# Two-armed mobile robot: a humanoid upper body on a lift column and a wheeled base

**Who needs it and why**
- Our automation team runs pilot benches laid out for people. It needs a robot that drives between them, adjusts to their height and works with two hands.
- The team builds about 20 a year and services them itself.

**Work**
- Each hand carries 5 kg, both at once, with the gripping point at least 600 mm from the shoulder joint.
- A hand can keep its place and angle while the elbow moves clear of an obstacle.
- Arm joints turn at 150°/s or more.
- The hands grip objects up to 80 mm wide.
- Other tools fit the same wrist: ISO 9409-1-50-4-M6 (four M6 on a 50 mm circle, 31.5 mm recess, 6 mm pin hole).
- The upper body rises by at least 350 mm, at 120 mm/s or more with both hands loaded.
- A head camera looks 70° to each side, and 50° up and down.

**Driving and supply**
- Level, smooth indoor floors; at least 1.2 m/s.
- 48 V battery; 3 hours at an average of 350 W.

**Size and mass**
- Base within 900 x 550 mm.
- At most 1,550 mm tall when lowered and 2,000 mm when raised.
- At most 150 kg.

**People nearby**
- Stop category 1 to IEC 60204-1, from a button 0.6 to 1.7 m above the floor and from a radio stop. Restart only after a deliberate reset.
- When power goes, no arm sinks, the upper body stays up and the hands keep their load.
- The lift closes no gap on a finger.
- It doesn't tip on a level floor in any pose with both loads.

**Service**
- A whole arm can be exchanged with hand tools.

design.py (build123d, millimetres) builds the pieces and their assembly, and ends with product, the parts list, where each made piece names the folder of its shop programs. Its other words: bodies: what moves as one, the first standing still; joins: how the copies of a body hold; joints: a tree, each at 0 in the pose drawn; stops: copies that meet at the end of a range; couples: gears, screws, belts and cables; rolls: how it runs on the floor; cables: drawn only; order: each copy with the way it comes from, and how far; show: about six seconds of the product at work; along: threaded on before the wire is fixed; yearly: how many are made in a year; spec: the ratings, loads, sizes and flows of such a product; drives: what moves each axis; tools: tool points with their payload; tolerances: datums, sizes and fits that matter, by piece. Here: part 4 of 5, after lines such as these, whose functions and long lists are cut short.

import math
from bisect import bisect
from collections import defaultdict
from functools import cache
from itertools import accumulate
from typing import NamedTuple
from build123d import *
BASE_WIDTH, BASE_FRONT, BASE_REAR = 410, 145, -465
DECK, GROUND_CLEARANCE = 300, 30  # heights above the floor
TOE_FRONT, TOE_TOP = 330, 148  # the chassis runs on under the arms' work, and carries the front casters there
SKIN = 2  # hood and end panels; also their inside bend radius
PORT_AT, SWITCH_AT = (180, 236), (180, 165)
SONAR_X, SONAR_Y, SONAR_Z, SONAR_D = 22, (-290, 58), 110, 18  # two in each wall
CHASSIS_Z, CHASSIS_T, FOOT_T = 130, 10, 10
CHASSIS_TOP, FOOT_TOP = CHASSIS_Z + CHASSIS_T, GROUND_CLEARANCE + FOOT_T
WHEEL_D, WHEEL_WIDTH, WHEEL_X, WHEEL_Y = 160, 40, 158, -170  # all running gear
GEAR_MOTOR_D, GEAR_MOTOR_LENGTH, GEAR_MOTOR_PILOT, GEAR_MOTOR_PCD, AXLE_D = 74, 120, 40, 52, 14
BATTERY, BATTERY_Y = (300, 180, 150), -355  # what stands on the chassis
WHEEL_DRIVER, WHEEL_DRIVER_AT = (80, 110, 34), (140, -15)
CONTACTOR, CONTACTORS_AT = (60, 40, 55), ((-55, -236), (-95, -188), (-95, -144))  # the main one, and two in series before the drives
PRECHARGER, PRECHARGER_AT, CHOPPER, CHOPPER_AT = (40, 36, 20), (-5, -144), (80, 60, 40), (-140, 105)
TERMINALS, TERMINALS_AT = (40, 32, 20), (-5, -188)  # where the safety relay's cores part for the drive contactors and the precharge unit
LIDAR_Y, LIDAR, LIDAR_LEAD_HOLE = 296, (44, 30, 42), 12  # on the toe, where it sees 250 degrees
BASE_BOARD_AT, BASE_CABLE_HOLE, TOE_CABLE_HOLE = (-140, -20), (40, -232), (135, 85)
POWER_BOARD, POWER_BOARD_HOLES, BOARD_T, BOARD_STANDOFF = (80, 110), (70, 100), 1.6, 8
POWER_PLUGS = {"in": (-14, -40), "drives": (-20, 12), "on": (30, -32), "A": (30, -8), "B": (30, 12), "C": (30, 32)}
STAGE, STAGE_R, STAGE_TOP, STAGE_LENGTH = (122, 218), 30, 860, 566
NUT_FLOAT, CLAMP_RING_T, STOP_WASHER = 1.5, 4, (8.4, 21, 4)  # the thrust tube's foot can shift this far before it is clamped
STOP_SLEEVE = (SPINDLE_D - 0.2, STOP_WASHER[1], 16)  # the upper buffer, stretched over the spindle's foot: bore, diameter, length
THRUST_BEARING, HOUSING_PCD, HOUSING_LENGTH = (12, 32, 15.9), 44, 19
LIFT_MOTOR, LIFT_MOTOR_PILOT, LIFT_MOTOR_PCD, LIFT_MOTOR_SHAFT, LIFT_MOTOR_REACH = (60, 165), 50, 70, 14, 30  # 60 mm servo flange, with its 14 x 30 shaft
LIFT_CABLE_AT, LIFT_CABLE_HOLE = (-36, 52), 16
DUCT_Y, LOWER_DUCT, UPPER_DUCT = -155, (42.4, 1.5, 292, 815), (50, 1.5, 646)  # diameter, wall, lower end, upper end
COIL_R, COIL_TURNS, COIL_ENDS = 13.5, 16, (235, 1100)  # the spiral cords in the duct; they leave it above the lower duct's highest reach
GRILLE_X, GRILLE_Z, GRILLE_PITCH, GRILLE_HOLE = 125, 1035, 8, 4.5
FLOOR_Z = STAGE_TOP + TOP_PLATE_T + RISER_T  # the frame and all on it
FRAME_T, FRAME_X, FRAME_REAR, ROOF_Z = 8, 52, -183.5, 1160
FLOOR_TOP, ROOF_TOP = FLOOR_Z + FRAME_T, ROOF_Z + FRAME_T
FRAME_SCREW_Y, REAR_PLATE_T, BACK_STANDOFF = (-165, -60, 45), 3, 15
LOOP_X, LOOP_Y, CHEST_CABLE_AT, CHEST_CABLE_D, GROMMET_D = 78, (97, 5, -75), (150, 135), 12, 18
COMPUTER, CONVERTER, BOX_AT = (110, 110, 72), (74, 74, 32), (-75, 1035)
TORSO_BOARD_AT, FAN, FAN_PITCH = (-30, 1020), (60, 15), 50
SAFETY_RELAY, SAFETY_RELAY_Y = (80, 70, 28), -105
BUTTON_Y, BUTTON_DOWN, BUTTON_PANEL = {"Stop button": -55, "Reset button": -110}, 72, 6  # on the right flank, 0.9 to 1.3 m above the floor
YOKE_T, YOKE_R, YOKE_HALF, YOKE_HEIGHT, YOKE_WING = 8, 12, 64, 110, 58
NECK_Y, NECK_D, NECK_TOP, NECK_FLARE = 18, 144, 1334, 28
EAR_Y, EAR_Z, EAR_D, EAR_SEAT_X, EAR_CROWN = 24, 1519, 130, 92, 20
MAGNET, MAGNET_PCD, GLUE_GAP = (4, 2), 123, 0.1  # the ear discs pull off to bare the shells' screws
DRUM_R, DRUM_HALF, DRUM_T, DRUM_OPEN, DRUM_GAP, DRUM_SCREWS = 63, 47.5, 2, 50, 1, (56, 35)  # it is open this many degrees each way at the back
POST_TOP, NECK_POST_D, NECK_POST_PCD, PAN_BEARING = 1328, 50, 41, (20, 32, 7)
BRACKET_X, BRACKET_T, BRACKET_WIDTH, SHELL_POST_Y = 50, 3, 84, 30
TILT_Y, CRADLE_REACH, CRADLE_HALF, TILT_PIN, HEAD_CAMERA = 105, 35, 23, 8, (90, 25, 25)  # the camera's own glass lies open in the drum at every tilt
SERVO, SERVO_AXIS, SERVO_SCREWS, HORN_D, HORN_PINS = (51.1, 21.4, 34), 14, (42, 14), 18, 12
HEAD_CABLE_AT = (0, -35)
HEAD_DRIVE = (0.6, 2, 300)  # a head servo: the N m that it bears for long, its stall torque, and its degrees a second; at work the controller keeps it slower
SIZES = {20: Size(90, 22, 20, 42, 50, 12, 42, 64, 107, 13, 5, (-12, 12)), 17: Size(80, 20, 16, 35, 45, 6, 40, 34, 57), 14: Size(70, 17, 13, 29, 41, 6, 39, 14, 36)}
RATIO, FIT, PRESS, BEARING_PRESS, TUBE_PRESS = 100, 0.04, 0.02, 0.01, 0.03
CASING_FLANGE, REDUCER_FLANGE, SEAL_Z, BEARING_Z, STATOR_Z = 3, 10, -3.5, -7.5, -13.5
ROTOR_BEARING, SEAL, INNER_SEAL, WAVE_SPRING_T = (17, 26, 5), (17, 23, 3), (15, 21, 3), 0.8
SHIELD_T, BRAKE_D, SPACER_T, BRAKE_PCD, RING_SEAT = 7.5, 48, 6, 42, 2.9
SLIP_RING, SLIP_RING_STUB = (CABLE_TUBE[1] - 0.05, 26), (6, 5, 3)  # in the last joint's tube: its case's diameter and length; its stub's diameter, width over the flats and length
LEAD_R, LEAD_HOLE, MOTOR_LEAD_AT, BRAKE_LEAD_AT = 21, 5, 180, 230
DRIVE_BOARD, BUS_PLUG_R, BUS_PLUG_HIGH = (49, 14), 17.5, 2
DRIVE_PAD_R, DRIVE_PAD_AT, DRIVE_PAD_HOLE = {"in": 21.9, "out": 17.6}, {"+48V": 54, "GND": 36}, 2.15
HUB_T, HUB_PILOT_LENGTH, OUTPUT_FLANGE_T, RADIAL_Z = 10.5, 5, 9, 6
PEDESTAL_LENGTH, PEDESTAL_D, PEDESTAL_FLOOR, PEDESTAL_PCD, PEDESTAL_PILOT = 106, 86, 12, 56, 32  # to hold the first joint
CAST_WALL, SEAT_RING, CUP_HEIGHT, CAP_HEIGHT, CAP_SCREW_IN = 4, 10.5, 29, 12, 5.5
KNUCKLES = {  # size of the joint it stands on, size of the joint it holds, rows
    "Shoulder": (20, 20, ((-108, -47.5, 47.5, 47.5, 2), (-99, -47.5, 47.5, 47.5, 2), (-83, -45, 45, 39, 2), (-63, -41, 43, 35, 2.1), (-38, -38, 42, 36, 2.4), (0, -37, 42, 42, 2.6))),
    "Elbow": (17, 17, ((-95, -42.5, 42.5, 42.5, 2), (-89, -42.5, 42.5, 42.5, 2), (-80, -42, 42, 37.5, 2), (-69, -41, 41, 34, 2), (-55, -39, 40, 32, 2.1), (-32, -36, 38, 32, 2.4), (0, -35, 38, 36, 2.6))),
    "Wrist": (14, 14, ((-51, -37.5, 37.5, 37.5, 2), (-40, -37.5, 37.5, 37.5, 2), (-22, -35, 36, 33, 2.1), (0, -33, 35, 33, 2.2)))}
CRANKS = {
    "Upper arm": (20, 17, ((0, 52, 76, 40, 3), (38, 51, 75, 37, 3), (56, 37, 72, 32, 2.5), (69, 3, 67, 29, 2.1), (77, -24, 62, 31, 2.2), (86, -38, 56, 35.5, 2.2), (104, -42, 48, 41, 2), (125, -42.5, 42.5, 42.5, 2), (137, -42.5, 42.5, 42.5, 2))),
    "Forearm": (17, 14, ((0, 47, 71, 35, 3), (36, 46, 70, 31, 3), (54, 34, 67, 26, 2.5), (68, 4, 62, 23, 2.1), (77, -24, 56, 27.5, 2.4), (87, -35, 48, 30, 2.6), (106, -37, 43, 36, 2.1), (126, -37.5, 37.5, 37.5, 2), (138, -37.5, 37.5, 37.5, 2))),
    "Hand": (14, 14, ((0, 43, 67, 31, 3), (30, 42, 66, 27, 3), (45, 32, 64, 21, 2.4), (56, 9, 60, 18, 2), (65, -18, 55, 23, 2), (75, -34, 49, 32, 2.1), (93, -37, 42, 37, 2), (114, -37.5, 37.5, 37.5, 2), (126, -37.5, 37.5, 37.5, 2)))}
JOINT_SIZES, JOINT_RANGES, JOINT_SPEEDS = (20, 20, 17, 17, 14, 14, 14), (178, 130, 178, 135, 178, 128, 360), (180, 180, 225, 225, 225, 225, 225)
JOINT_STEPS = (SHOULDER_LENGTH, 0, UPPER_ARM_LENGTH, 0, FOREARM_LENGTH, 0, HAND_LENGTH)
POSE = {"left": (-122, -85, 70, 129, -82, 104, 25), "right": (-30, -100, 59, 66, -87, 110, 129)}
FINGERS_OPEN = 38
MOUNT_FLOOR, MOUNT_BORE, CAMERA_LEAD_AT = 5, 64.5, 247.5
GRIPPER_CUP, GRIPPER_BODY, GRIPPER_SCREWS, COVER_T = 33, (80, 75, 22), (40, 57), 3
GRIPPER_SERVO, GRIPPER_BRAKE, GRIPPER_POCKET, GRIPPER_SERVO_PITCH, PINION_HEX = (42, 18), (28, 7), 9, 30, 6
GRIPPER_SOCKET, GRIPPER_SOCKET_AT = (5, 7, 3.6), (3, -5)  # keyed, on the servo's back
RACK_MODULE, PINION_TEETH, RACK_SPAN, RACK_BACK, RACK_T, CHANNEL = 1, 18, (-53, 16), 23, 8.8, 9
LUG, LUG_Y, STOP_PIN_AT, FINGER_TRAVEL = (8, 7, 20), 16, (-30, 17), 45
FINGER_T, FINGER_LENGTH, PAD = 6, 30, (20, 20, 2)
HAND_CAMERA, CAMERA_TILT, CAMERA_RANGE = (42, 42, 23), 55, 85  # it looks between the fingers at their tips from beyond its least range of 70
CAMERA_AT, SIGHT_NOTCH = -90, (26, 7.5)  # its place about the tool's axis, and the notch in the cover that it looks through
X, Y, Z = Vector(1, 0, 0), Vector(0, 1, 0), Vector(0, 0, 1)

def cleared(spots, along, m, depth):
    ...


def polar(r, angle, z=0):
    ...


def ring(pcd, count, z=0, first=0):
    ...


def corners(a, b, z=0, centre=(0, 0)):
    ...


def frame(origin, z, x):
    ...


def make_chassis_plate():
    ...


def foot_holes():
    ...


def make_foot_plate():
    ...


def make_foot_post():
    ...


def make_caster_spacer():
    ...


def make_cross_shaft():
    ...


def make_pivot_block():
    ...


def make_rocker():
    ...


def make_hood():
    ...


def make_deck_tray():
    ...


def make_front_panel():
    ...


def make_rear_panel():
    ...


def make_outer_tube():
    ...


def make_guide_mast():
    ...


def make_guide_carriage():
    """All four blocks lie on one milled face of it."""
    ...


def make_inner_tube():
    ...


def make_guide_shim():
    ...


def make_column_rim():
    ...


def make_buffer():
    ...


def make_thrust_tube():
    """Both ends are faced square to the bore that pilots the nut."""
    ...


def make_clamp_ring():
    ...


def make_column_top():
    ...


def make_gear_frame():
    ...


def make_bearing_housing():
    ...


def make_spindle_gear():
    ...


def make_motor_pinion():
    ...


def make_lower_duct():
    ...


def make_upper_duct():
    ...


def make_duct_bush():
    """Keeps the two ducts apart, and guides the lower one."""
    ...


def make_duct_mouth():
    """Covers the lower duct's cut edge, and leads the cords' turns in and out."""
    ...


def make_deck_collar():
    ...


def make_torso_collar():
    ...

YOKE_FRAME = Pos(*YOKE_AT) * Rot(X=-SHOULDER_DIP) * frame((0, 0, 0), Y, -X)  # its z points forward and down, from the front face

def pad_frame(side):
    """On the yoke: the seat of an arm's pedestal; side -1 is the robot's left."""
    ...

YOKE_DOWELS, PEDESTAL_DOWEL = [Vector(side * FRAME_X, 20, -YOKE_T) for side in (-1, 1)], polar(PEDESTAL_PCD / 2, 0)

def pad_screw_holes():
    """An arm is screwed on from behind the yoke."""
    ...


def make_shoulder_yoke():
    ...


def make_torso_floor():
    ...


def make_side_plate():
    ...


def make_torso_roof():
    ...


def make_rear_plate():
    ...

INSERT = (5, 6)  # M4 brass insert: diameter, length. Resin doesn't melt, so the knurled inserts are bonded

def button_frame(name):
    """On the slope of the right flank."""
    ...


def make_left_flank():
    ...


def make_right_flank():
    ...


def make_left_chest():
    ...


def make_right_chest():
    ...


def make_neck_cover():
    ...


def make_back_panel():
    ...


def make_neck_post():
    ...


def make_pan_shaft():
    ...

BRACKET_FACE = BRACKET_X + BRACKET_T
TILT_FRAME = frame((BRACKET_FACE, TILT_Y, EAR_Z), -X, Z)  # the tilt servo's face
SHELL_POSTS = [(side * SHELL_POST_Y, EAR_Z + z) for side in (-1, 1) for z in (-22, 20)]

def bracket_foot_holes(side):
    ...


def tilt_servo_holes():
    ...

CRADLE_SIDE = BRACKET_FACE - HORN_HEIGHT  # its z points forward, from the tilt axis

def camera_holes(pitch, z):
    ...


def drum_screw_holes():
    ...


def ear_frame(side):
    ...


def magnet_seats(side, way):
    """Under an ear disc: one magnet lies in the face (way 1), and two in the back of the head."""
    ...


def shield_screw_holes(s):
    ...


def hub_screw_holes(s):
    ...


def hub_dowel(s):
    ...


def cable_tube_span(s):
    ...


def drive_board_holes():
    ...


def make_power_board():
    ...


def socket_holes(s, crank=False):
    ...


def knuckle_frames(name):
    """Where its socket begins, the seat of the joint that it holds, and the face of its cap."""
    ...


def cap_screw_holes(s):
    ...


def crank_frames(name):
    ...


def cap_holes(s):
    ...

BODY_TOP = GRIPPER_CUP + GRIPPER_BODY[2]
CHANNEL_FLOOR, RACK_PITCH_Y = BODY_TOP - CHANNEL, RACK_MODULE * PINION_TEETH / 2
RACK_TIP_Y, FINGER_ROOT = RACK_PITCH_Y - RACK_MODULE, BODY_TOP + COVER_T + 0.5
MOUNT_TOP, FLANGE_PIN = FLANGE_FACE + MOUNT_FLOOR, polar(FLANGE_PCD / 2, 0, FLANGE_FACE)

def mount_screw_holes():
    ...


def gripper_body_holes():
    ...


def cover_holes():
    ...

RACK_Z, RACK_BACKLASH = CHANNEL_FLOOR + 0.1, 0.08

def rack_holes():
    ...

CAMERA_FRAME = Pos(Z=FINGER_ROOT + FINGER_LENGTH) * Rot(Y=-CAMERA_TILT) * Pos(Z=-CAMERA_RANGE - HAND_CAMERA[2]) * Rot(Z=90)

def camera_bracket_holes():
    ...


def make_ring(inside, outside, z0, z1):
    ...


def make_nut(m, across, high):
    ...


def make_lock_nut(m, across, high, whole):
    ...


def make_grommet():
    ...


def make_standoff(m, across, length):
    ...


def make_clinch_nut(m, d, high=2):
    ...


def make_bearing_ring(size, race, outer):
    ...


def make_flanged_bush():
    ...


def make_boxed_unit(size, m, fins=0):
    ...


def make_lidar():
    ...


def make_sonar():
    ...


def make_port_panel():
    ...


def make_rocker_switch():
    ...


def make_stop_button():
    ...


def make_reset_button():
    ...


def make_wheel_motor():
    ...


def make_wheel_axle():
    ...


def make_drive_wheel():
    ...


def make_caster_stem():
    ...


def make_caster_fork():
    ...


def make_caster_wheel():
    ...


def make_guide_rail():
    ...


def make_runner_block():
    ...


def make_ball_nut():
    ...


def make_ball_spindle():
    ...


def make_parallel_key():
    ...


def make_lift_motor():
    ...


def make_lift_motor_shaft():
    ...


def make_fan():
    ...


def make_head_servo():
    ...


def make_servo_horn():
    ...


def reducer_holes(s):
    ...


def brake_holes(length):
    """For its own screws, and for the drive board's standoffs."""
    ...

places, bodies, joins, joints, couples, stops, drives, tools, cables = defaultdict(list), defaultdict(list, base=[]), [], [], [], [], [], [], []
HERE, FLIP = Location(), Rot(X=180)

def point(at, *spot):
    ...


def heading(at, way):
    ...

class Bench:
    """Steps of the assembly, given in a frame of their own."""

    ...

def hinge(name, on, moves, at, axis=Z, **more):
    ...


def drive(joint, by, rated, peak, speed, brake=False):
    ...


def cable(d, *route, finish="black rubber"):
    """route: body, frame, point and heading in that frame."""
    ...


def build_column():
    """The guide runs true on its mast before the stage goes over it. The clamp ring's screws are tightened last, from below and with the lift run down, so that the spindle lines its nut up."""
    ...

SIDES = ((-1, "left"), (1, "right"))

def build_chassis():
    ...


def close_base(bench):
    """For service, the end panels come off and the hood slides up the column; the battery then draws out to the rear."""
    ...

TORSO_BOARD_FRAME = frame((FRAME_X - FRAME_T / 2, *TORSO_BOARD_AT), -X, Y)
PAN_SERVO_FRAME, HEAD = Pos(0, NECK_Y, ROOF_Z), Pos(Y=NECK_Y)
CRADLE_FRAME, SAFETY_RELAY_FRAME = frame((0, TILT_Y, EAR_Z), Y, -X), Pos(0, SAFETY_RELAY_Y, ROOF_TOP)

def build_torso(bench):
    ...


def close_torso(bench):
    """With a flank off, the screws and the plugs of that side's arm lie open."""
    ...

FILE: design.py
def build_head(bench):
    bench.at, bench.body = HEAD, "head"
    for side, hand in SIDES[::-1]:
        half, at = Bench(HEAD, "head"), Rot(Z=90 - 90 * side)
        bracket = half.put(hand.title() + " head bracket")
        half.several("Clinch nut M4", [at * frame((BRACKET_X, y, z), -X, Y) for y, z in SHELL_POSTS], press=bracket)
        if side > 0:
            servo = half.step([half.copy("Head servo", TILT_FRAME), half.copy("Servo horn", TILT_FRAME, "head camera")], X, 20)
            half.screw("Button screw M3x8", tilt_servo_holes())
        else:
            half.put("Tilt bush", frame((-BRACKET_X, TILT_Y, EAR_Z), X, Y), X, 10, press=bracket)
            eye = Bench(HEAD * CRADLE_FRAME, "head camera")
            eye.put("Camera cradle")
            eye.put("Head camera", Pos(Z=CRADLE_REACH))
            eye.screw("Button screw M3x6", camera_holes(45, CRADLE_REACH))
            bench.fit("head camera", eye, -X, 10)
        bench.fit(hand + " head bracket", half, side * X, 30)
        bench.screw("Cap screw M4x10", bracket_foot_holes(side))
    bench.put("Shoulder screw", frame((-CRADLE_SIDE, TILT_Y, EAR_Z), -X, Y), -X, 25, "head camera")
    bench.put("Nut M6", frame((SKIN - CRADLE_SIDE, TILT_Y, EAR_Z), X, Y), X, 12, "head camera")
    lid = Bench(HEAD * CRADLE_FRAME, "head camera")
    drum = lid.put("Camera drum")
    lid.several("Insert M3", [Pos(spot) * FLIP for spot in corners(*DRUM_SCREWS, CRADLE_REACH)], 8, glue=drum)
    bench.fit("camera drum", lid, Y, 120)
    bench.body = lid.body
    bench.screw("Button screw M3x6", drum_screw_holes(), CRADLE_FRAME)
    bench.body = "head"
    hinge("head tilt", "head", "head camera", HEAD * TILT_FRAME, -Z, range=[-60, 60])
    drive("head tilt", servo, *HEAD_DRIVE)
    shells = {way: bench.put(name, way=way * Y, travel=160) for way, name in ((1, "Face shell"), (-1, "Skull shell"))}
    for side, hand in SIDES:
        bench.screw("Cap screw M4x10", cleared([(side * (BRACKET_FACE + 5), y, z) for y, z in SHELL_POSTS], -side * X, 4, 0))
        fixed = [copy for way, shell in shells.items() for copy in bench.several("Magnet", magnet_seats(side, way), 6, glue=shell)]
        ear = Bench(HEAD * ear_frame(side), "head")
        disc = ear.put("Ear disc")
        joins.extend([a, b, "magnet"] for a, b in zip(fixed, ear.several("Magnet", [Pos(spot) for spot in ring(MAGNET_PCD, 3)], 6, -Z, glue=disc)))
        bench.fit(hand + " ear", ear, side * X, 30)
    bench.put("Visor", way=Y, travel=50, glue=shells[1])
    bench.at = HERE


def board_frame(s):
    return Pos(Z=s.board_z) * FLIP


def build_joint(name, size, seat, turn, parent, child, last):
    """One cartridge. turn: how the hub is clocked against the casing. The brake has screws of its own, and holds the arm while a board is changed."""
    s, rotor = SIZES[size], name + " rotor"
    bench, spinning, output = Bench(seat, parent), Bench(seat, rotor), Bench(seat * turn, child)
    casing = bench.put(f"Motor casing {size}")
    stator = bench.put(f"Stator {size}", way=-Z, glue=casing)
    shaft = spinning.put(f"Rotor shaft {size}")
    magnets = spinning.put(f"Magnet ring {size}", way=-Z, travel=45, glue=shaft)
    front = spinning.bearing("Rotor bearing", Pos(Z=BEARING_Z - ROTOR_BEARING[2]), Z, 20, rotor, parent)
    spinning.put(f"End shield {size}", way=-Z, travel=22, body=parent)  # it goes on before the rear bearing, so that both bearings are pressed onto the bare shaft
    rear = spinning.bearing("Rotor bearing", Pos(Z=s.bearing_z), -Z, 20, rotor, parent)
    bench.fit(rotor, spinning, -Z, 55)
    bench.put("Lip seal", Pos(Z=SEAL_Z), Z, 15, press=casing)
    bench.screw("Sunk screw M3x8", shield_screw_holes(s))
    joins.extend([[front[0], shaft, "press"], [rear[0], shaft, "press"], [front[1], casing, "glue"]])
    bench.put("Wave spring", Pos(Z=s.bearing_z), -Z, 15)
    kind = " 20" if size == 20 else ""
    brake = bench.step([bench.copy("Brake coil" + kind, Pos(Z=s.brake_z)), bench.copy("Brake disc" + kind, Pos(Z=s.brake_z), rotor)], -Z, 20)
    bench.screw("Cap screw M2.5x20" if kind else "Cap screw M2.5x12", brake_holes(s.brake)[0], Pos(Z=s.brake_z))
    bench.put("Motor encoder ring", Pos(Z=s.spacer_z), -Z, 10, rotor, glue=shaft)
    reducer = bench.step([bench.copy(f"Circular spline {size}"), bench.copy(f"Flexspline {size}", turn, child), bench.copy(f"Wave generator {size}", body=rotor)], Z, 30)
    joins.extend([[brake[1], shaft, "glue"], [reducer[2], shaft, "glue"]])  # the flats drive them, and retaining compound takes up their play
    joins.append([reducer[0], casing, "press"])  # a tight pilot only: the flange screws carry the torque
    bench.put("Inner seal", Pos(Z=s.rise - HUB_PILOT_LENGTH - 1), Z, 12, child, press=reducer[1])
    hub = output.put(f"Output hub {size}")
    output.put("Dowel 3x10", Pos(hub_dowel(s)) * FLIP, -Z, 10, press=hub)
    tube = output.put(f"Cable tube {size}", way=-Z, travel=12, press=hub)
    bench.fit(name + " hub", output, Z, 95)
    bench.body = child
    bench.screw(f"Sunk screw M{s.hub_screw}x16", hub_screw_holes(s), turn)
    bench.put("Output encoder ring", Pos(Z=s.spacer_z), -Z, 10, glue=tube)
    bench.body = parent
    bench.several("Standoff M2.5x6", [Pos(Z=s.brake_z) * Pos(h.at) * FLIP for h in brake_holes(s.brake)[1]], 10)
    card = Bench(seat * board_frame(s), parent)
    board = card.put("Drive board")
    card.put("Encoder reader", FLIP, -Z, 10, solder=board)
    if last:
        card.put("Slip ring stay", way=-Z, travel=10, glue=board)
        mouth = Pos(Z=cable_tube_span(s)[0])
        case, _ = bench.step([bench.copy("Slip ring case", mouth, child), bench.copy("Slip ring stub", mouth)], -Z, SLIP_RING[1] + 5)
        joins.append([case, tube, "glue"])
    else:
        bench.put("Tube bush", board_frame(s), -Z, 10)
    bench.fit(name + " board", card, -Z, 10)
    bench.screw("Cap screw M2.5x5", drive_board_holes(), board_frame(s))
    hinge(rotor, parent, rotor, seat)
    couples.append({"follows": rotor, "drive": name, "ratio": -RATIO, "between": [reducer[2], reducer[1]], "unit": True})
    return bench, (stator, magnets)


def build_gripper(bench, hand):
    """On the tool flange."""
    at, body = bench.at, bench.body
    foot, unit, pinion_body, turn = Bench(at, body), Bench(at, body), hand + " pinion", Rot(Z=180 / PINION_TEETH - math.degrees(FINGERS_OPEN / RACK_PITCH_Y))
    mount = foot.put("Gripper mount")
    foot.put("Dowel 6x12", Pos(FLANGE_PIN - 7 * Z), -Z, 10, press=mount)
    bench.fit(hand + " gripper mount", foot, Z, 12)
    bench.screw("Button screw M6x12", mount_screw_holes())
    case, face = unit.put("Gripper body"), Pos(Z=GRIPPER_CUP + GRIPPER_POCKET)
    servo = unit.step([unit.copy("Gripper servo", face), unit.copy("Gripper servo shaft", face * turn, pinion_body)], -Z, 30)
    unit.screw("Sunk screw M3x20", gripper_body_holes()[0])
    unit.at = at * Rot(Z=CAMERA_AT)
    unit.put("Camera bracket", way=X, travel=10)
    unit.screw("Button screw M3x8", camera_bracket_holes()[0])
    unit.put("Hand camera", CAMERA_FRAME, heading(CAMERA_FRAME, -Y), 50)
    unit.screw("Button screw M3x6", camera_bracket_holes()[1])
    bench.fit(hand + " gripper case", unit, Z, 25)
    pinion = bench.put("Gripper pinion", Pos(Z=RACK_Z) * turn, body=pinion_body, travel=12)
    grip, ends = hand + " grip", [-FINGERS_OPEN, FINGER_TRAVEL - FINGERS_OPEN]
    hinge(grip, body, pinion_body, at * face, -Z, range=[round(math.degrees(end / RACK_PITCH_Y), 2) for end in ends])
    drive(grip, servo, 1.2, 2.5, 360, True)  # its brake closes without power, and the fingers keep their hold
    fingers = [(f"{hand} finger {k + 1}", Rot(Z=180 * k) * Pos(X=FINGERS_OPEN)) for k in range(2)]
    for finger, slid in fingers:
        jaw = Bench(at * slid, finger)
        rack = jaw.put("Rack")
        pin = jaw.put("Stop pin", Pos(*STOP_PIN_AT, CHANNEL_FLOOR - 1.9), -Z, 10, press=rack)
        bench.fit(finger + " rack", jaw, Z, 15)
        joints.append({"name": finger, "type": "slide", "on": body, "moves": finger, "at": point(jaw.at, 0, LUG_Y, RACK_Z), "axis": heading(jaw.at, X), "range": ends})
        couples.append({"follows": finger, "drive": grip, "ratio": math.radians(RACK_PITCH_Y), "between": [rack, pinion]})
        stops.extend({"joint": finger, "at": end, "between": [pin, case]} for end in ends)
    bench.put("Gripper cover", Pos(Z=BODY_TOP))
    bench.screw("Sunk screw M3x30", cover_holes(), Pos(Z=BODY_TOP))
    for finger, slid in fingers:
        bench.body, inward = finger, heading(slid, -X)
        blade = bench.put("Finger", slid * frame((PAD[2], 0, 0), X, Y), inward, 10)
        bench.screw("Cap screw M3x12", rack_holes()[0], slid)
        bench.put("Finger pad", slid * frame((0, 0, FINGER_ROOT + FINGER_LENGTH - PAD[1] / 2), X, Y), inward, 10, glue=blade)
    tools.append({"on": case, "at": point(at, 0, 0, FINGER_ROOT + FINGER_LENGTH - PAD[1] / 2), "payload_kg": 5})


LINKS = ("Shoulder", "Upper arm", "Elbow", "Forearm", "Wrist", "Hand", "Gripper")
ARMS = {}  # for each joint: size, the bodies before and after it, its seat, and the frame of the link after it


def build_arm(robot, side, hand):
    """An arm is built and tested whole, on a stand. Each link gets the joint that it holds on a bench of its own; its leads are plugged together
    at its open socket, and it goes onto the hub of the joint before."""
    pad, ARMS[hand] = YOKE_FRAME * pad_frame(side), []
    bench = Bench(pad, "torso")
    housing = bench.put("Pedestal")
    bench.put("Dowel 6x12", Pos(PEDESTAL_DOWEL - 6 * Z), -Z, 10, press=housing)
    link, seat, holder, closing = pad * frame((0, 0, 0), Y, Z), pad * Pos(Z=PEDESTAL_LENGTH), bench, None

    def close(group, at, s, crank):
        bench.at, bench.body = at, group.body
        bench.fit(group.body, group, Z, 15)
        bench.screw("Sunk screw M4x16", socket_holes(s, crank))

    for k, (piece, size, step, angle, limit, speed) in enumerate(zip(LINKS, JOINT_SIZES, JOINT_STEPS, POSE[hand], JOINT_RANGES, JOINT_SPEEDS)):
        s, name, parent, child, before = SIZES[size], f"{hand} J{k + 1}", holder.body, f"{hand} {piece.lower()}", link
        link = link * Pos(X=step) * (Rot(Y=angle) if k % 2 else Rot(X=angle))
        socket, next_seat = (knuckle_frames(piece) if piece in KNUCKLES else crank_frames(piece) if piece in CRANKS else (frame((0, 0, 0), X, Y), HERE))[:2]
        cartridge, motor = build_joint(name, size, seat, seat.inverse() * link * socket * Pos(Z=-s.rise), parent, child, piece == "Gripper")
        holder.at = seat
        holder.put("Dowel 3x10", Pos(X=s.pcd / 2), travel=40, press=housing)
        holder.fit(name, cartridge, Z, 100)
        holder.screw("Cap screw M3x16", reducer_holes(s), extra=25)
        if not k % 2:
            holder.put("Black band 14" if k == 4 else f"Joint band {size}", travel=40)
        if closing:
            close(*closing)
        if k % 2:
            bench.at = before * knuckle_frames(LINKS[k - 1])[2]
            lid = Bench(bench.at, parent)
            cap = lid.put(f"Joint cap {size}")
            lid.several("Insert M3", [Plane(h.at, z_dir=-h.along).location * Pos(Z=-0.1) for h in cap_holes(s)], 8, glue=cap)
            bench.fit(name + " cap", lid, Z, 15)
            bench.screw("Sunk screw M3x8", cap_screw_holes(s))
        holder = Bench(link * socket if piece == "Gripper" else link, child)
        housing = holder.put("Tool flange" if piece == "Gripper" else piece)
        closing = holder, link * socket, s, piece in CRANKS
        hinge(name, parent, child, seat, range=[-limit - angle, limit - angle])
        drive(name, motor, s.rated, s.peak, speed, True)
        ARMS[hand].append((s, parent, child, seat, link))
        seat = link * next_seat
    close(*closing)
    build_gripper(bench, hand)
    robot.at, robot.body = pad, "torso"
    robot.fit(hand + " arm", bench, Z, 110)
    screws = robot.screw("Cap screw M6x20", pad_screw_holes())
    robot.steps[-1] = {"put": screws, "path": [[22 * v for v in heading(pad, -Z)], [side * 85, -155, 0]]}  # through the open flank


def build_robot():
    bench = build_column()
    bench.fit("chassis", build_chassis(), Z, STAGE_TOP + 40)
    bench.screw("Sunk screw M8x25", foot_holes()[0], Pos(Z=GROUND_CLEARANCE))
    close_base(bench)
    build_torso(bench)
    for side, hand in SIDES:
        build_arm(bench, side, hand)
    close_torso(bench)
    build_head(bench)
    return bench.steps


ORDER = build_robot()


# ---------------------------------------------------------------- harness
def run(body, *spots, at=HERE):
    """Points on one body, each with its heading."""
    return [(body, at, spot, way) for spot, way in zip(spots[::2], spots[1::2])]


def plug(body, board, name, way, pole=0):
    """On a power board; way 1 leaves it and -1 arrives. pole: a single core's place along the plug."""
    return run(body, (*POWER_PLUGS[name], BOARD_T), way * Z, at=board * Pos(0, pole, BOARD_STANDOFF))


def bow(start, end, high):
    """On the base: up from one terminal, and down onto another."""
    start, end = Vector(start), Vector(end)
    return run("base", start, Z, (start + end) / 2 + high * Z, end - start, end, -Z)


def stud(k, side):
    """On top of a contactor."""
    return Vector(CONTACTORS_AT[k][0] + 15 * side, CONTACTORS_AT[k][1], CHASSIS_TOP + CONTACTOR[2])


def terminal(x, y):
    """On top of the terminal block."""
    return Vector(TERMINALS_AT[0] + x, TERMINALS_AT[1] + y, CHASSIS_TOP + TERMINALS[2])


BASE_BOARD_FRAME, BATTERY_FRONT, DRIVER_TOP = Pos(*BASE_BOARD_AT, CHASSIS_TOP), BATTERY_Y + BATTERY[1] / 2, CHASSIS_TOP + WHEEL_DRIVER[2]


def wire_base():
    board, deck, (dx, dy), (hole_x, hole_y) = BASE_BOARD_FRAME, CHASSIS_TOP, WHEEL_DRIVER_AT, BASE_CABLE_HOLE
    driver_rear, driver_front, red = dy - WHEEL_DRIVER[1] / 2, dy + WHEEL_DRIVER[1] / 2, {"finish": "red rubber"}
    across = lambda z: run("base", (-50, 132, z), X, (50, 132, z), X)  # in front of the column
    cable(6, *run("base", (stud(0, 1).X, BATTERY_FRONT, deck + 85), Y, stud(0, 1), -Z), **red)
    cable(6, *bow(stud(0, -1), stud(1, 1), 25), **red)
    cable(6, *bow(stud(1, -1), stud(2, -1), 22), **red)
    cable(6, *run("base", stud(2, 1) - 4 * X, Z, (-135, -70, 250), (-0.6, 1, 0)), *plug("base", board, "drives", -1, 3.6), **red)
    cable(4, *run("base", stud(1, 1) - 6 * X, Z, (-135, -130, 238), (-0.5, 1, 0)), *plug("base", board, "in", -1, 2.5), **red)
    for d, x, name, pole in ((6, -142, "drives", -3.6), (4, -132, "in", -2.5)):
        cable(d, *run("base", (x, BATTERY_FRONT, deck + 85), Y, (x - 20, -115, deck + 80), (-0.1, 1, 0)), *plug("base", board, name, -1, pole))
    precharger, control = Vector(*PRECHARGER_AT, deck + PRECHARGER[2]), {"finish": "blue rubber"}
    cable(3, *plug("base", board, "on", 1, 4), *run("base", (-98, -95, 232), (0.3, -1, 0), (-70, -131, 243), (1, -0.9, 0), (-22, -166, 212), (1, -0.7, -1.2), terminal(-5, 10), -Z), **red)  # the coils' 48 V
    cable(3, *run("base", terminal(-14, -8), Z, stud(1, 2) - 10 * Z, -X), **control)  # each drive contactor's coil and mirror contact
    cable(3, *run("base", terminal(-14, 8), Z, (-36, -160, deck + 43), (-0.6, 1, 0.2), stud(2, 2) - 10 * Z, -X), **control)
    cable(3, *bow(terminal(14, 8), precharger + Vector(14, -4), 20), **control)  # the precharge unit's start, and its ready contact
    for side, high in ((1, 0), (-1, 8)):  # its resistor lies across the second contactor's studs
        start, end = precharger + Vector(-5 - 7 * side, 6 - 4 * side), stud(2, side) + 5 * Y
        cable(3, *run("base", start, Z, ((start.X + end.X) / 2 - 8, start.Y + 2, end.Z + 20 + high), -X, end, -Z), **red)
    cable(6, *plug("base", board, "A", 1), *run("base", (-105, 50, 235), Y), *across(235), *run("base", (110, 70, 230), (0.3, -1, -0.2), (dx - 25, dy + 20, DRIVER_TOP), -Z), **red)
    cable(5, *plug("base", board, "B", 1), *run("base", (-120, 40, 215), (-0.2, 1, 0), (CHOPPER_AT[0] + 10, CHOPPER_AT[1] - 18, deck + CHOPPER[2]), -Z), **red)
    cable(3, *run("base", (SWITCH_AT[0], BASE_REAR + 17, SWITCH_AT[1]), Y, (SWITCH_AT[0] - 8, -280, 180), Y, (140, -256, 185), -X, (20, -256, 185), -X, stud(0, 2) - 12 * Z, -X))
    cable(5, *run("base", (PORT_AT[0], BASE_REAR + 22, PORT_AT[1] - 27), Y, (BATTERY[0] / 2, BATTERY_Y - 40, PORT_AT[1] - 27), -X), **red)
    for k, start in enumerate((run("base", (-SONAR_X, TOE_FRONT - 18, SONAR_Z), -Y), run("base", (0, LIDAR_Y, TOE_TOP), -Z, (4, LIDAR_Y - 24, 120), (0.3, -1, 0)), run("base", (SONAR_X, TOE_FRONT - 18, SONAR_Z), -Y))):
        cable(3, *start, *run("base", (75, 185, 120), (1, -1.2, 0), (TOE_CABLE_HOLE[0], TOE_CABLE_HOLE[1] + 40, 120), -Y, (*TOE_CABLE_HOLE, deck - 5), (0, -0.6, 1),
                              (TOE_CABLE_HOLE[0], driver_front, deck + 18), -Y, at=Pos(X=4 * k - 4)))
    for side, hand in SIDES:
        to_driver = lambda x: run("base", (x - 35, -185, deck + 42), (1, 1.2, 0), (x, -115, deck + 36), (0.2, 1, -0.2), (x, driver_rear, deck + 18), Y)
        outlet = polar(GEAR_MOTOR_D / 2 - 4, 45)
        cable(6, *run(hand + " rocker", (side * 25, WHEEL_Y - outlet.X, WHEEL_D / 2 + outlet.Y), (0.4 - 0.2 * side, -1, 0.7)), *run("base", (hole_x - 6 + side * 12, hole_y + 6, deck), (0.3, 0, 1)), *to_driver(dx - 20 + side * 8))
        cable(3, *run("base", (side * SONAR_X, BASE_REAR + 18, SONAR_Z), Y, (hole_x + side * 4, hole_y - 45, SONAR_Z + 6), Y, (hole_x + side * 4, hole_y - 10, deck), (0, 0.3, 1)), *to_driver(dx + 8 + side * 5))
        for k, y in enumerate(SONAR_Y):
            x, z = side * (BASE_WIDTH / 2 - 30), 205 + 5 * k
            along = run("base", (x + side * 10, y + 60, z), Y, (x + side * 10, -20, z), Y) * (not k)
            round_column = (run("base", (x + 30, y + 30, z), (1, 1, 0)) * k + across(z)) * (side < 0)
            over = run("base", (x - 3, y - 18, deck + 55), -Y) * (k and side > 0)
            cable(3, *run("base", (x + side * 12, y, SONAR_Z), -side * X, (x, y, CHASSIS_Z), Z, (x, y, deck + 15), Z), *along[:1 if side > 0 else 2], *round_column, *over,
                  *run("base", (dx + 10 + side * 18, dy + (40 if k or side < 0 else -35) - 6 * k, DRIVER_TOP), -Z))


def coil(k):
    """The kth of six spiral cords that lie in one another's turns from under the deck to the roof, where they are tied. Over the lift's stroke their pitch runs from 38 to 63, and squeezed they are 35 across."""
    pitch = (COIL_ENDS[1] - COIL_ENDS[0]) / COIL_TURNS
    heights = [COIL_ENDS[0] + pitch * (k + i) / 6 for i in range(6 * COIL_TURNS + 1)]
    return [("base" if z < sum(COIL_ENDS) / 2 else "torso", Pos(0, DUCT_Y, z), polar(COIL_R, 60 * i), polar(2 * math.pi * COIL_R, 60 * i + 90, pitch)) for i, z in enumerate(heights)]


def wire_torso():
    board, (box_y, box_z), red = TORSO_BOARD_FRAME, BOX_AT, {"finish": "red rubber"}
    computer_x, converter_x = -FRAME_X - FRAME_T / 2 - COMPUTER[2] / 2, FRAME_X + FRAME_T / 2 + CONVERTER[2] / 2
    computer_top, converter_top = box_z + COMPUTER[1] / 2, box_z + CONVERTER[1] / 2
    swing = lambda z: run("base", (-10, DUCT_Y - 62, z), X)  # a lead turns into its coil from behind
    to_relay = lambda y, side=1: run("torso", (side * 78, y, ROOF_Z), Z, (side * SAFETY_RELAY[0] / 2, y, ROOF_TOP + 18), -side * X)

    cable(5.5, *run("base", (COIL_R, BATTERY_FRONT, COIL_ENDS[0] - 10), Y), *coil(0), *run("torso", (8, -104, 1092), (-0.3, 1, -1), (-2, -62, 1038), (0.1, 0.5, -1)), *plug("torso", board, "drives", -1, -3.6))
    cable(5.5, *run("base", stud(2, 1) + 3 * X, Z, (-55, -185, 232), (0.5, -1, 0)), *swing(230), *coil(1),
          *run("torso", (8, -98, 1100), (-0.3, 1, -1), (-9, -58, 1040), (0.1, 0.5, -1)), *plug("torso", board, "drives", -1, 3.6), **red)
    cable(5, *plug("base", BASE_BOARD_FRAME, "on", 1), *run("base", (-102, -105, 258), (0.2, -1, 0), (-55, -198, 244), (1, -1, 0)), *swing(240), *coil(2),
          *run("torso", (6, -88, 1106), (-0.3, 1, -0.9)), *plug("torso", board, "in", -1))
    cable(4, *run("base", terminal(-2, -8), Z, (-34, -176, 225), (-0.8, 0.2, 1), (-44, -198, 250), (0.2, -1, 0.1)), *swing(249), *coil(3), *run("torso", (FRAME_X, -122, 1124), X), *to_relay(-122))
    cable(3, *run("base", (WHEEL_DRIVER_AT[0] - 20, WHEEL_DRIVER_AT[1] - 35, DRIVER_TOP), Z, (90, -150, 240), (-0.5, -1, 0), (40, -212, 250), -X), *coil(4),
          *run("torso", (-12, -120, 1138), (-1, 0.3, -0.4), (-FRAME_X, -114, 1122), -X, (computer_x, box_y - 39, computer_top), -Z))
    cable(5, *run("base", (PORT_AT[0], BASE_REAR + 22, PORT_AT[1] + 20), Y, (PORT_AT[0] - 5, -270, 258), Y, (130, -228, 260), -X, (42, -220, 260), -X), *coil(5),
          *run("torso", (-8, -106, 1142), (-1, 0.5, -0.6), (-FRAME_X, -100, 1122), -X, (computer_x, box_y - 25, computer_top), -Z))
    cable(5, *plug("torso", board, "on", 1), *run("torso", (8, 5, 1090), (0, -0.3, 1), (FRAME_X, -20, 1116), X, (converter_x + 10, box_y + 25, converter_top), -Z), **red)
    cable(5, *run("torso", (converter_x + 8, box_y + 10, converter_top), Z, (FRAME_X, -62, 1122), -X, (-FRAME_X, -62, 1122), -X, (computer_x, box_y + 13, computer_top), -Z), **red)
    cable(3, *run("torso", (converter_x + 6, box_y - 25, converter_top), Z), *to_relay(-100), **red)
    cable(3, *run("torso", (computer_x + 10, box_y - 12, computer_top), Z), *to_relay(-90, -1))
    for name, y in zip(BUTTON_Y, (-85, -111)):
        cable(3, *run("torso", (0, 0, -40), -Z, at=button_frame(name)), *run("torso", (92, y, 1112), (-1, 0, 1)), *to_relay(y))
    (lead_x, lead_y), motor_end = LIFT_CABLE_AT, STAGE_TOP - LIFT_MOTOR[1]
    for d, aside, start in ((6, 2, plug("torso", board, "C", 1) + run("torso", (-12, 8, 965), (-0.7, 0.6, -1))),
                            (3, -3.5, run("torso", (computer_x + 14, -115, box_z - COMPUTER[1] / 2), -Z, (-FRAME_X, -105, 948), X, (-30, -20, 940), Y))):
        # The lift servo's power and its bus are tied to its side, so that they stay clear of the mast
        cable(d, *start, *run("torso", (lead_x, lead_y, FLOOR_TOP + 10), -Z, (lead_x, lead_y, STAGE_TOP - 10), -Z, (lead_x + 2, lead_y, motor_end), -Z,
                              (lead_x + 30, lead_y, motor_end - 28), X, (lead_x + 58, lead_y, motor_end), Z, at=Pos(Y=aside)))
    for side, _ in SIDES:
        source = (converter_x + 6, box_y - CONVERTER[0] / 2, box_z) if side > 0 else (computer_x, box_y - COMPUTER[0] / 2, box_z)
        for rise, finish in ((2, "red rubber"), (-2, "black rubber")):
            cable(1.5, *run("torso", source, -Y, (side * GRILLE_X, FRAME_REAR + FAN[1], GRILLE_Z), -Y, at=Pos(Z=rise)), finish=finish)
    pan_foot, hole_y = ROOF_Z - SERVO[2], HEAD_CABLE_AT[1]
    cable(3, *run("torso", (computer_x, box_y + 35, computer_top), Z, (-FRAME_X, -30, 1114), X, (-22, 8, 1108), (1, 0.6, 0), (-5, 18, pan_foot), Z))
    cable(3, *run("torso", (13, SAFETY_RELAY_Y + SAFETY_RELAY[1] / 2, ROOF_TOP + 18), Y, (13, hole_y, ROOF_TOP - 2), -Z, (13, hole_y, pan_foot), -Z, (9, -12, pan_foot - 18), Y, (5, 8, pan_foot), Z), **red)
    for x, start, end in ((-8, run("torso", (computer_x - 8, box_y + 22, computer_top), Z, (-FRAME_X, -38, 1126), X),
                           run("head", (0, NECK_Y + TILT_Y - DRUM_R - 15, EAR_Z), Y, (0, NECK_Y + TILT_Y - 30, EAR_Z), Y) + run("head camera", (0, 0, CRADLE_REACH - 10), Z, (0, 0, CRADLE_REACH), Z, at=HEAD * CRADLE_FRAME)),
                          (3, run("torso", (0, -5, pan_foot), -Z, (1, -20, pan_foot - 15), -Y),
                           run("head", (25, NECK_Y - 8, EAR_Z - 125), (1, 0.2, 0.4), (BRACKET_FACE + 8, NECK_Y + 8, EAR_Z - 105), (1, 0.5, 1), (BRACKET_FACE + 17, NECK_Y + TILT_Y - 20, EAR_Z - SERVO[1] / 2), Z))):
        cable(4, *start, *run("torso", (x, hole_y, ROOF_Z), Z, (x, hole_y + 6, ROOF_TOP + 60), Z), *run("head", (x, NECK_Y - 42, NECK_TOP + 10), Z), *end)
    for side, hand in SIDES:  # the slack of each arm's bus and power cables hangs under the torso
        x, (outlet, front, rear), (chest_x, chest_y) = side * LOOP_X, LOOP_Y, CHEST_CABLE_AT
        to_arm = lambda aside: run("torso", (aside, 0, ARM_PLUG[0]), Z, at=YOKE_FRAME * pad_frame(side))
        source = run("torso", (computer_x + 14, rear, box_z - COMPUTER[1] / 2), -Z) if side < 0 else run("torso", (computer_x, -100, box_z - COMPUTER[1] / 2), -Z, (-FRAME_X, -100, 940), X, (FRAME_X, -90, 940), X)
        cable(6, *source, *run("torso", (x, rear, FLOOR_Z), -Z, (x, (front + rear) / 2, FLOOR_Z - 62), Y, (x, front, FLOOR_Z), Z, (x - side * 6, 28, 1010), (0, 0.2, 1)), *to_arm(2))
        way = [(-FRAME_X, 45, 1000), (-1, 0.3, -0.3)] if side < 0 else [(14, 20, 1004), (0.2, 1, 0), (FRAME_X, 50, 1000), (1, 0.3, -0.3)]
        loop = run("torso", (x, outlet - 25, 945), (0, 0.5, -1), (x, outlet, FLOOR_Z), -Z, (side * 135, 175, FLOOR_Z - 85), (side, 1.2, 0), (side * 178, 200, FLOOR_Z - 30), (0, -0.6, 1),
                   (side * chest_x, chest_y, FLOOR_Z + 28), (0, -0.3, 1), (side * 125, 55, 975), (-side * 0.4, -0.6, 1), (side * 92, 36, 1030), (-side * 0.3, 0.2, 1))
        cable(6, *plug("torso", board, "AB"[side > 0], 1), *run("torso", *way), *loop, *to_arm(-2))

# In an arm the cores run loose, so that they can twist with the first six joints: diameter, colour, and how far each lies beside the middle. The power cores are of 1.5 mm2
CORES, COAX = {"+48V": (2.2, "red rubber", 3.4), "GND": (2.2, "black rubber", 1.1), "bus": (1.6, "blue rubber", -1.1)}, (1.8, "grey rubber", -3.8)
# Over each hub the cores lie two by two in a loose turn, with their plug in it. Pulled out, the hub's half stands 65 beyond the hub, and the link's half 40 out of its socket
LOOP_Z, LOOP_BEND, LOOP_PLUG, CORE_PITCH = 17, 9, (13, 20), 2.3
WRIST_PLUG = (27.5, 158)  # radius and angle in the wrist's barrel
BUNDLE = {"+48V": (-1, -1), "GND": (-1, 1), "bus": (1, -1), "coax": (1, 1)}
GRIPPER_LEAD, GRIPPER_LOOP_R, GRIPPER_PLUG = 1.6, 13.5, (3.4, 6)
ARM_PLUG = (-YOKE_T - 28, -YOKE_T - 8)  # behind the yoke


def coupler(body, at, start, end):
    """A keyed plug in its socket, XT30 with two more poles for the bus."""
    cable(8, *run(body, start, end - start, end, end - start, at=at), finish="yellow plastic")


def bundled(body, at, core, middle):
    """A core's points along the bundle's middle line, which lies flat in the frame."""
    left, up = BUNDLE[core]
    return [(body, at, Vector(spot) + (left * Z.cross(way) + up * Z) * CORE_PITCH / 2, way) for spot, way in middle]


def hub_loop():
    """The bundle's middle line from the hub to the plug, and from the plug on."""
    (x, length), r = LOOP_PLUG, LOOP_BEND
    y = length / 2 + r
    return ([((-8, 0, LOOP_Z - 3), -X), ((-8 - r, -y / 2, LOOP_Z - 1), -Y), ((-8, -y, LOOP_Z), X), ((x - r, -y, LOOP_Z), X), ((x, r - y, LOOP_Z), Y)],
            [((x, y - r, LOOP_Z), Y), ((x - r, y, LOOP_Z), -X)])


def wrist_loop(s):
    """The wrist has no room over its hub. The hub's lead is fed through its socket and plugged at the open cap, and then lies round the brake."""
    (r, angle), lane = WRIST_PLUG, (BRAKE_D / 2 + s.r - CAST_WALL) / 2
    round_brake = lambda *angles: [(polar(lane, a, s.spacer_z - 1), polar(1, a - 90)) for a in angles]
    ends = [(polar(r, angle, s.spacer_z - SPACER_T / 2) + polar(end * LOOP_PLUG[1] / 2, angle - 90), polar(1, angle - 90)) for end in (-1, 1)]
    return round_brake(315, 270, 225) + ends[:1], ends[1:] + round_brake(115)


def on_board(body, seat, s, core, which):
    """The end of a core: a power core stands in its solder pad, and the bus is plugged in from the tube's side."""
    top, way = s.board_z - BOARD_T, 1 if which == "in" else -1
    if core == "bus":
        mouth = run(body, (BUS_PLUG_R - 3.5, 2 * way, top - BUS_PLUG_HIGH / 2), (way, 0, 0.6 * way), at=seat)
        return run(body, (BUS_PLUG_R - 6, 2, top - 6), Z, at=seat) + mouth if way > 0 else mouth + run(body, (5, -1.5, top - 7), -X, at=seat)
    return run(body, polar(DRIVE_PAD_R[which], DRIVE_PAD_AT[core], top), way * Z, at=seat)


def wire_gripper(s, parent, child, seat, hub, coax):
    """Through the last joint's slip ring, so that nothing twists. The gripper's lead lies in a spiral behind the servo, and is plugged with the gripper a hand's width off."""
    stub, case = cable_tube_span(s)[0] - SLIP_RING_STUB[2], cable_tube_span(s)[0] + SLIP_RING[1] - s.rise
    for core, (_, finish, aside) in CORES.items():
        over = run(parent, polar(DRIVE_PAD_R["out"] / 2 + 1, DRIVE_PAD_AT[core], stub - 6), -polar(1, DRIVE_PAD_AT[core]), at=seat) if core != "bus" else []
        cable(1, *on_board(parent, seat, s, core, "out"), *over, *run(parent, (0.8, aside / 2, stub), Z, at=seat), finish=finish)
    cable(COAX[0], *coax, *run(parent, (-1, -1.5, stub), Z, at=seat), finish=COAX[1])
    socket = Vector(*GRIPPER_SOCKET_AT, GRIPPER_CUP + GRIPPER_POCKET - GRIPPER_SERVO[1] - GRIPPER_BRAKE[1] - GRIPPER_SOCKET[2] / 2)
    spiral = [v for angle in range(90, 451, 60) for v in (polar(GRIPPER_LOOP_R, angle, HUB_T + 1.5 if angle < 180 else socket.Z), polar(1, angle + 90))]
    rise, mouth = run(child, (0.5, 0.5, case), Z, (0.5, 0.5, 2), Z, (5, 1, HUB_T - 1.5), (1, 0.6, 0.8), (7, 8, HUB_T + 1.5), (-0.3, 1, 0), at=hub), socket - GRIPPER_PLUG[1] * X
    cable(GRIPPER_LEAD, *rise, *run(child, *spiral, mouth + (Y - X) * (LOOP_BEND - 0.5), -Y, mouth, X, at=hub), finish="red rubber")
    cable(GRIPPER_PLUG[0], *run(child, mouth, X, socket, X, at=hub), finish="yellow plastic")
    outlet = [v for r in (10, SIZES[14].r + 1) for v in (polar(r, CAMERA_LEAD_AT, HUB_T + 1.5), polar(1, CAMERA_LEAD_AT))]
    cable(COAX[0], *run(child, polar(2, CAMERA_LEAD_AT, case), Z, polar(2, CAMERA_LEAD_AT, 4), Z, *outlet, (-32, -66, 26), (0, -1, 0.5), at=hub),
          *run(child, (-HAND_CAMERA[0] / 2, 0, 8), X, at=hub * Rot(Z=CAMERA_AT) * CAMERA_FRAME), finish=COAX[1])


def wire_arm(side, hand):
    """Power and bus go from board to board, through each joint's tube. The hand camera's coaxial lead is drawn in beside them, as the links go on; its 4 mm plugs pass every bore,
    and one meets the slip ring's tail in the hand's socket."""
    pad, (first, _, _, first_seat, _) = YOKE_FRAME * pad_frame(side), ARMS[hand][0]
    computer_x, computer_front = -FRAME_X - FRAME_T / 2 - COMPUTER[2] / 2, BOX_AT[0] + COMPUTER[0] / 2
    across = run("torso", (-FRAME_X, 40, 1062), (1, 0.3, 0), (FRAME_X, 58, 1062), (1, 0.3, 0)) if side > 0 else []
    coax = run("torso", (computer_x + 8 * side, computer_front, BOX_AT[1] + 25), Y) + across + run("torso", (0, -7, -YOKE_T - 4), Z, (0, COAX[2], PEDESTAL_FLOOR), Z, at=pad)
    coupler("torso", pad, *(z * Z for z in ARM_PLUG))
    for core, (d, finish, aside) in CORES.items():
        cable(d, *run("torso", (0, aside - 1, ARM_PLUG[1]), Z, (5, aside, PEDESTAL_FLOOR), Z, at=pad), *on_board("torso", first_seat, first, core, "in"), finish=finish)
    for k, (s, parent, child, seat, link) in enumerate(ARMS[hand]):
        # The motor's three cores are drawn as one lead; they pass the end shield in a glass-fibre sleeve, and fan out to their pads on the board
        cable(4.5, *run(parent, polar(s.lead_r, MOTOR_LEAD_AT, STATOR_Z - s.stator), -Z, polar(s.lead_r, MOTOR_LEAD_AT, s.brake_z), -Z, polar(LEAD_R + 1, MOTOR_LEAD_AT, s.board_z), -Z, at=seat), finish="yellow rubber")
        cable(1.5, *run(parent, polar(LEAD_R, BRAKE_LEAD_AT, s.spacer_z), -Z, polar(LEAD_R - 1, BRAKE_LEAD_AT, s.board_z), -Z, at=seat), finish="blue rubber")
        hub = link * (Pos(Y=s.offset) * frame((0, 0, 0), Y, -X) if k % 2 else Pos(X=KNUCKLES[LINKS[k]][2][0][0] if LINKS[k] in KNUCKLES else 0) * frame((0, 0, 0), X, Y))
        tube = lambda y: run(parent, (0, y, s.board_z - BOARD_T - 1), Z, at=seat) + run(child, (0, y, 4), Z, at=hub)
        out = lambda core, y: on_board(parent, seat, s, core, "out") + run(parent, (7, 2 * y + 1, s.board_z - 10.5), (-1, -y / 4, 0), at=seat) * (core != "bus") + tube(y)
        if k == len(LINKS) - 1:
            return wire_gripper(s, parent, child, seat, hub, coax)
        after, _, _, next_seat, _ = ARMS[hand][k + 1]
        loop_at, (near, far), top = hub, hub_loop(), after.board_z - BOARD_T
        if k % 2:
            board_x = CRANKS[LINKS[k]][2][-1][0] + after.board_z
            onward = lambda z: run(child, (32, s.offset + LOOP_Z, z), X, (board_x - 18, 40, 2 * z), (0.45, -1, 0), at=link)
            turn = run(child, (board_x - 12, 11, COAX[2]), -Y, at=link)
        elif LINKS[k] == "Wrist":
            loop_at, (near, far), turn = next_seat, wrist_loop(after), []
            onward = lambda z: run(child, polar(29 + z / 2, 86, top + 1), polar(1, -5, -1.2), polar(23.5 + z, 56 + 3 * abs(z), top - 8 + min(z, 0)), polar(1, -65 + 3 * z), at=next_seat)
        else:
            turn, beside = [], lambda z: run(child, (-12, z + 8, 36), (-0.2, -0.5, 1), at=hub) + run(child, (after.seat / 2 + 1, z, top + 5), (-0.5, 0, -1), at=next_seat)
            onward = lambda z: beside(z) + run(child, *(((after.seat / 2 - 9, 2.5 * z + 3, top - 8), (-1, 0.8, -0.2)) if z > 0 else ((19, z, top - 11), -X)), at=next_seat)
        coupler(child, loop_at, Vector(near[-1][0]), Vector(far[0][0]))
        for core, (d, finish, aside) in CORES.items():
            cable(d, *out(core, aside), *bundled(child, loop_at, core, near), finish=finish)
            cable(d, *bundled(child, loop_at, core, far), *onward(aside), *on_board(child, next_seat, after, core, "in"), finish=finish)
        coax += tube(COAX[2]) + bundled(child, loop_at, "coax", near + far) + onward(COAX[2]) + turn


wire_base()
wire_torso()
for side, hand in SIDES:
    wire_arm(side, hand)


def copies(name, part):
    return [(at, part) for at in places[name]]


if __name__ == "__main__":
    assembly = Compound(children=[
        *[at * part for at, part in copies("Outer tube", make_outer_tube())],  # Outer tube
        *[at * part for at, part in copies("Inner tube", make_inner_tube())],  # Inner tube
        *[at * part for at, part in copies("Guide mast", make_guide_mast())],  # Guide mast
        *[at * part for at, part in copies("Guide carriage", make_guide_carriage())],  # Guide carriage
        *[at * part for at, part in copies("Guide shim", make_guide_shim())],  # Guide shim
        *[at * part for at, part in copies("Guide rail", make_guide_rail())],  # Guide rail
        *[at * part for at, part in copies("Runner block", make_runner_block())],  # Runner block
        *[at * part for at, part in copies("Foot plate", make_foot_plate())],  # Foot plate
        *[at * part for at, part in copies("Buffer", make_buffer())],  # Buffer
        *[at * part for at, part in copies("Thrust tube", make_thrust_tube())],  # Thrust tube
        *[at * part for at, part in copies("Clamp ring", make_clamp_ring())],  # Clamp ring
        *[at * part for at, part in copies("Stop sleeve", make_ring(*STOP_SLEEVE[:2], 0, STOP_SLEEVE[2]))],  # Stop sleeve
        *[at * part for at, part in copies("Stop washer", make_ring(*STOP_WASHER[:2], 0, STOP_WASHER[2]))],  # Stop washer
        *[at * part for at, part in copies("Ball nut", make_ball_nut())],  # Ball nut
        *[at * part for at, part in copies("Ball spindle", make_ball_spindle())],  # Ball spindle
        *[at * part for at, part in copies("Column rim", make_column_rim())],  # Column rim
        *[at * part for at, part in copies("Bearing housing", make_bearing_housing())],  # Bearing housing
        *[at * part for at, part in copies("Thrust bearing inner ring", make_bearing_ring(THRUST_BEARING, 18, False))],  # Thrust bearing inner ring
        *[at * part for at, part in copies("Thrust bearing outer ring", make_bearing_ring(THRUST_BEARING, 18, True))],  # Thrust bearing outer ring
        *[at * part for at, part in copies("Parallel key", make_parallel_key())],  # Parallel key
        *[at * part for at, part in copies("Column top", make_column_top())],  # Column top
        *[at * part for at, part in copies("Lift motor", make_lift_motor())],  # Lift motor
        *[at * part for at, part in copies("Lift motor shaft", make_lift_motor_shaft())],  # Lift motor shaft
        *[at * part for at, part in copies("Motor pinion", make_motor_pinion())],  # Motor pinion
        *[at * part for at, part in copies("Spindle gear", make_spindle_gear())],  # Spindle gear
        *[at * part for at, part in copies("Spindle nut", make_lock_nut(12, 18, 10.8, 14.4))],  # Spindle nut
        *[at * part for at, part in copies("Chassis plate", make_chassis_plate())],  # Chassis plate
        *[at * part for at, part in copies("Foot post", make_foot_post())],  # Foot post
        *[at * part for at, part in copies("Caster spacer", make_caster_spacer())],  # Caster spacer
        *[at * part for at, part in copies("Pivot block", make_pivot_block())],  # Pivot block
        *[at * part for at, part in copies("Cross shaft", make_cross_shaft())],  # Cross shaft
        *[at * part for at, part in copies("Caster stem", make_caster_stem())],  # Caster stem
        *[at * part for at, part in copies("Caster fork", make_caster_fork())],  # Caster fork
        *[at * part for at, part in copies("Caster wheel", make_caster_wheel())],  # Caster wheel
        *[at * part for at, part in copies("Rocker", make_rocker())],  # Rocker
        *[at * part for at, part in copies("Flanged bush", make_flanged_bush())],  # Flanged bush
        *[at * part for at, part in copies("Wheel motor", make_wheel_motor())],  # Wheel motor
        *[at * part for at, part in copies("Wheel axle", make_wheel_axle())],  # Wheel axle
        *[at * part for at, part in copies("Drive wheel", make_drive_wheel())],  # Drive wheel
        *[at * part for at, part in copies("Axle washer", make_ring(6.4, 18, 0, 1.6))],  # Axle washer
        *[at * part for at, part in copies("Pivot washer", make_ring(8.4, 24, 0, 2))],  # Pivot washer
        *[at * part for at, part in copies("Battery", make_boxed_unit(BATTERY, 6))],  # Battery
        *[at * part for at, part in copies("Wheel driver", make_boxed_unit(WHEEL_DRIVER, 4))],  # Wheel driver
        *[at * part for at, part in copies("Contactor", make_boxed_unit(CONTACTOR, 4))],  # Contactor
        *[at * part for at, part in copies("Precharge unit", make_boxed_unit(PRECHARGER, 4))],  # Precharge unit
        *[at * part for at, part in copies("Terminal block", make_boxed_unit(TERMINALS, 4))],  # Terminal block
        *[at * part for at, part in copies("Brake chopper", make_boxed_unit(CHOPPER, 4, 7))],  # Brake chopper
        *[at * part for at, part in copies("Lidar", make_lidar())],  # Lidar
        *[at * part for at, part in copies("Standoff M3x8", make_standoff(3, 5.5, BOARD_STANDOFF))],  # Standoff M3x8
        *[at * part for at, part in copies("Power board", make_power_board())],  # Power board
        *[at * part for at, part in copies("Front panel", make_front_panel())],  # Front panel
        *[at * part for at, part in copies("Clinch nut M5", make_clinch_nut(5, 8.7))],  # Clinch nut M5
        *[at * part for at, part in copies("Clinch nut M3", make_clinch_nut(3, 6.3, 1.5))],  # Clinch nut M3
        *[at * part for at, part in copies("Sonar", make_sonar())],  # Sonar
        *[at * part for at, part in copies("Rear panel", make_rear_panel())],  # Rear panel
        *[at * part for at, part in copies("Clinch nut M4", make_clinch_nut(4, 7.9))],  # Clinch nut M4
        *[at * part for at, part in copies("Port panel", make_port_panel())],  # Port panel
        *[at * part for at, part in copies("Power switch", make_rocker_switch())],  # Power switch
        *[at * part for at, part in copies("Hood", make_hood())],  # Hood
        *[at * part for at, part in copies("Deck tray", make_deck_tray())],  # Deck tray
        *[at * part for at, part in copies("Stop button", make_stop_button())],  # Stop button
        *[at * part for at, part in copies("Reset button", make_reset_button())],  # Reset button
        *[at * part for at, part in copies("Stop button nut", make_nut(22, 27, 6))],  # Stop button nut
        *[at * part for at, part in copies("Deck collar", make_deck_collar())],  # Deck collar
        *[at * part for at, part in copies("Lower duct", make_lower_duct())],  # Lower duct
        *[at * part for at, part in copies("Duct mouth", make_duct_mouth())],  # Duct mouth
        *[at * part for at, part in copies("Side plate", make_side_plate())],  # Side plate
        *[at * part for at, part in copies("Converter", make_boxed_unit(CONVERTER, 4, 7))],  # Converter
        *[at * part for at, part in copies("Torso floor", make_torso_floor())],  # Torso floor
        *[at * part for at, part in copies("Grommet", make_grommet())],  # Grommet
        *[at * part for at, part in copies("Computer", make_boxed_unit(COMPUTER, 4, 11))],  # Computer
        *[at * part for at, part in copies("Torso collar", make_torso_collar())],  # Torso collar
        *[at * part for at, part in copies("Upper duct", make_upper_duct())],  # Upper duct
        *[at * part for at, part in copies("Duct bush", make_duct_bush())],  # Duct bush
        *[at * part for at, part in copies("Gear frame", make_gear_frame())],  # Gear frame
        *[at * part for at, part in copies("Shoulder yoke", make_shoulder_yoke())],  # Shoulder yoke
        *[at * part for at, part in copies("Torso roof", make_torso_roof())],  # Torso roof
        *[at * part for at, part in copies("Safety relay", make_boxed_unit(SAFETY_RELAY, 4))],  # Safety relay
        *[at * part for at, part in copies("Head servo", make_head_servo())],  # Head servo
        *[at * part for at, part in copies("Servo horn", make_servo_horn())],  # Servo horn
        *[at * part for at, part in copies("Neck post", make_neck_post())],  # Neck post
        *[at * part for at, part in copies("Pan bearing inner ring", make_bearing_ring(PAN_BEARING, 23.8, False))],  # Pan bearing inner ring
        *[at * part for at, part in copies("Pan bearing outer ring", make_bearing_ring(PAN_BEARING, 23.8, True))],  # Pan bearing outer ring
        *[at * part for at, part in copies("Pan shaft", make_pan_shaft())],  # Pan shaft
        *[at * part for at, part in copies("Rear plate", make_rear_plate())],  # Rear plate
        *[at * part for at, part in copies("Fan", make_fan())],  # Fan
        *[at * part for at, part in copies("Nut M4", make_lock_nut(4, 7, 3.2, 5))],  # Nut M4
        *[at * part for at, part in copies("Standoff M4x15", make_standoff(4, 7, BACK_STANDOFF))],  # Standoff M4x15
        *[at * part for at, part in copies("Left flank", make_left_flank())],  # Left flank
        *[at * part for at, part in copies("Insert M4", make_ring(4, INSERT[0], -INSERT[1], 0))],  # Insert M4
        *[at * part for at, part in copies("Left chest", make_left_chest())],  # Left chest
        *[at * part for at, part in copies("Right flank", make_right_flank())],  # Right flank
        *[at * part for at, part in copies("Right chest", make_right_chest())],  # Right chest
        *[at * part for at, part in copies("Neck cover", make_neck_cover())],  # Neck cover
        *[at * part for at, part in copies("Back panel", make_back_panel())],  # Back panel
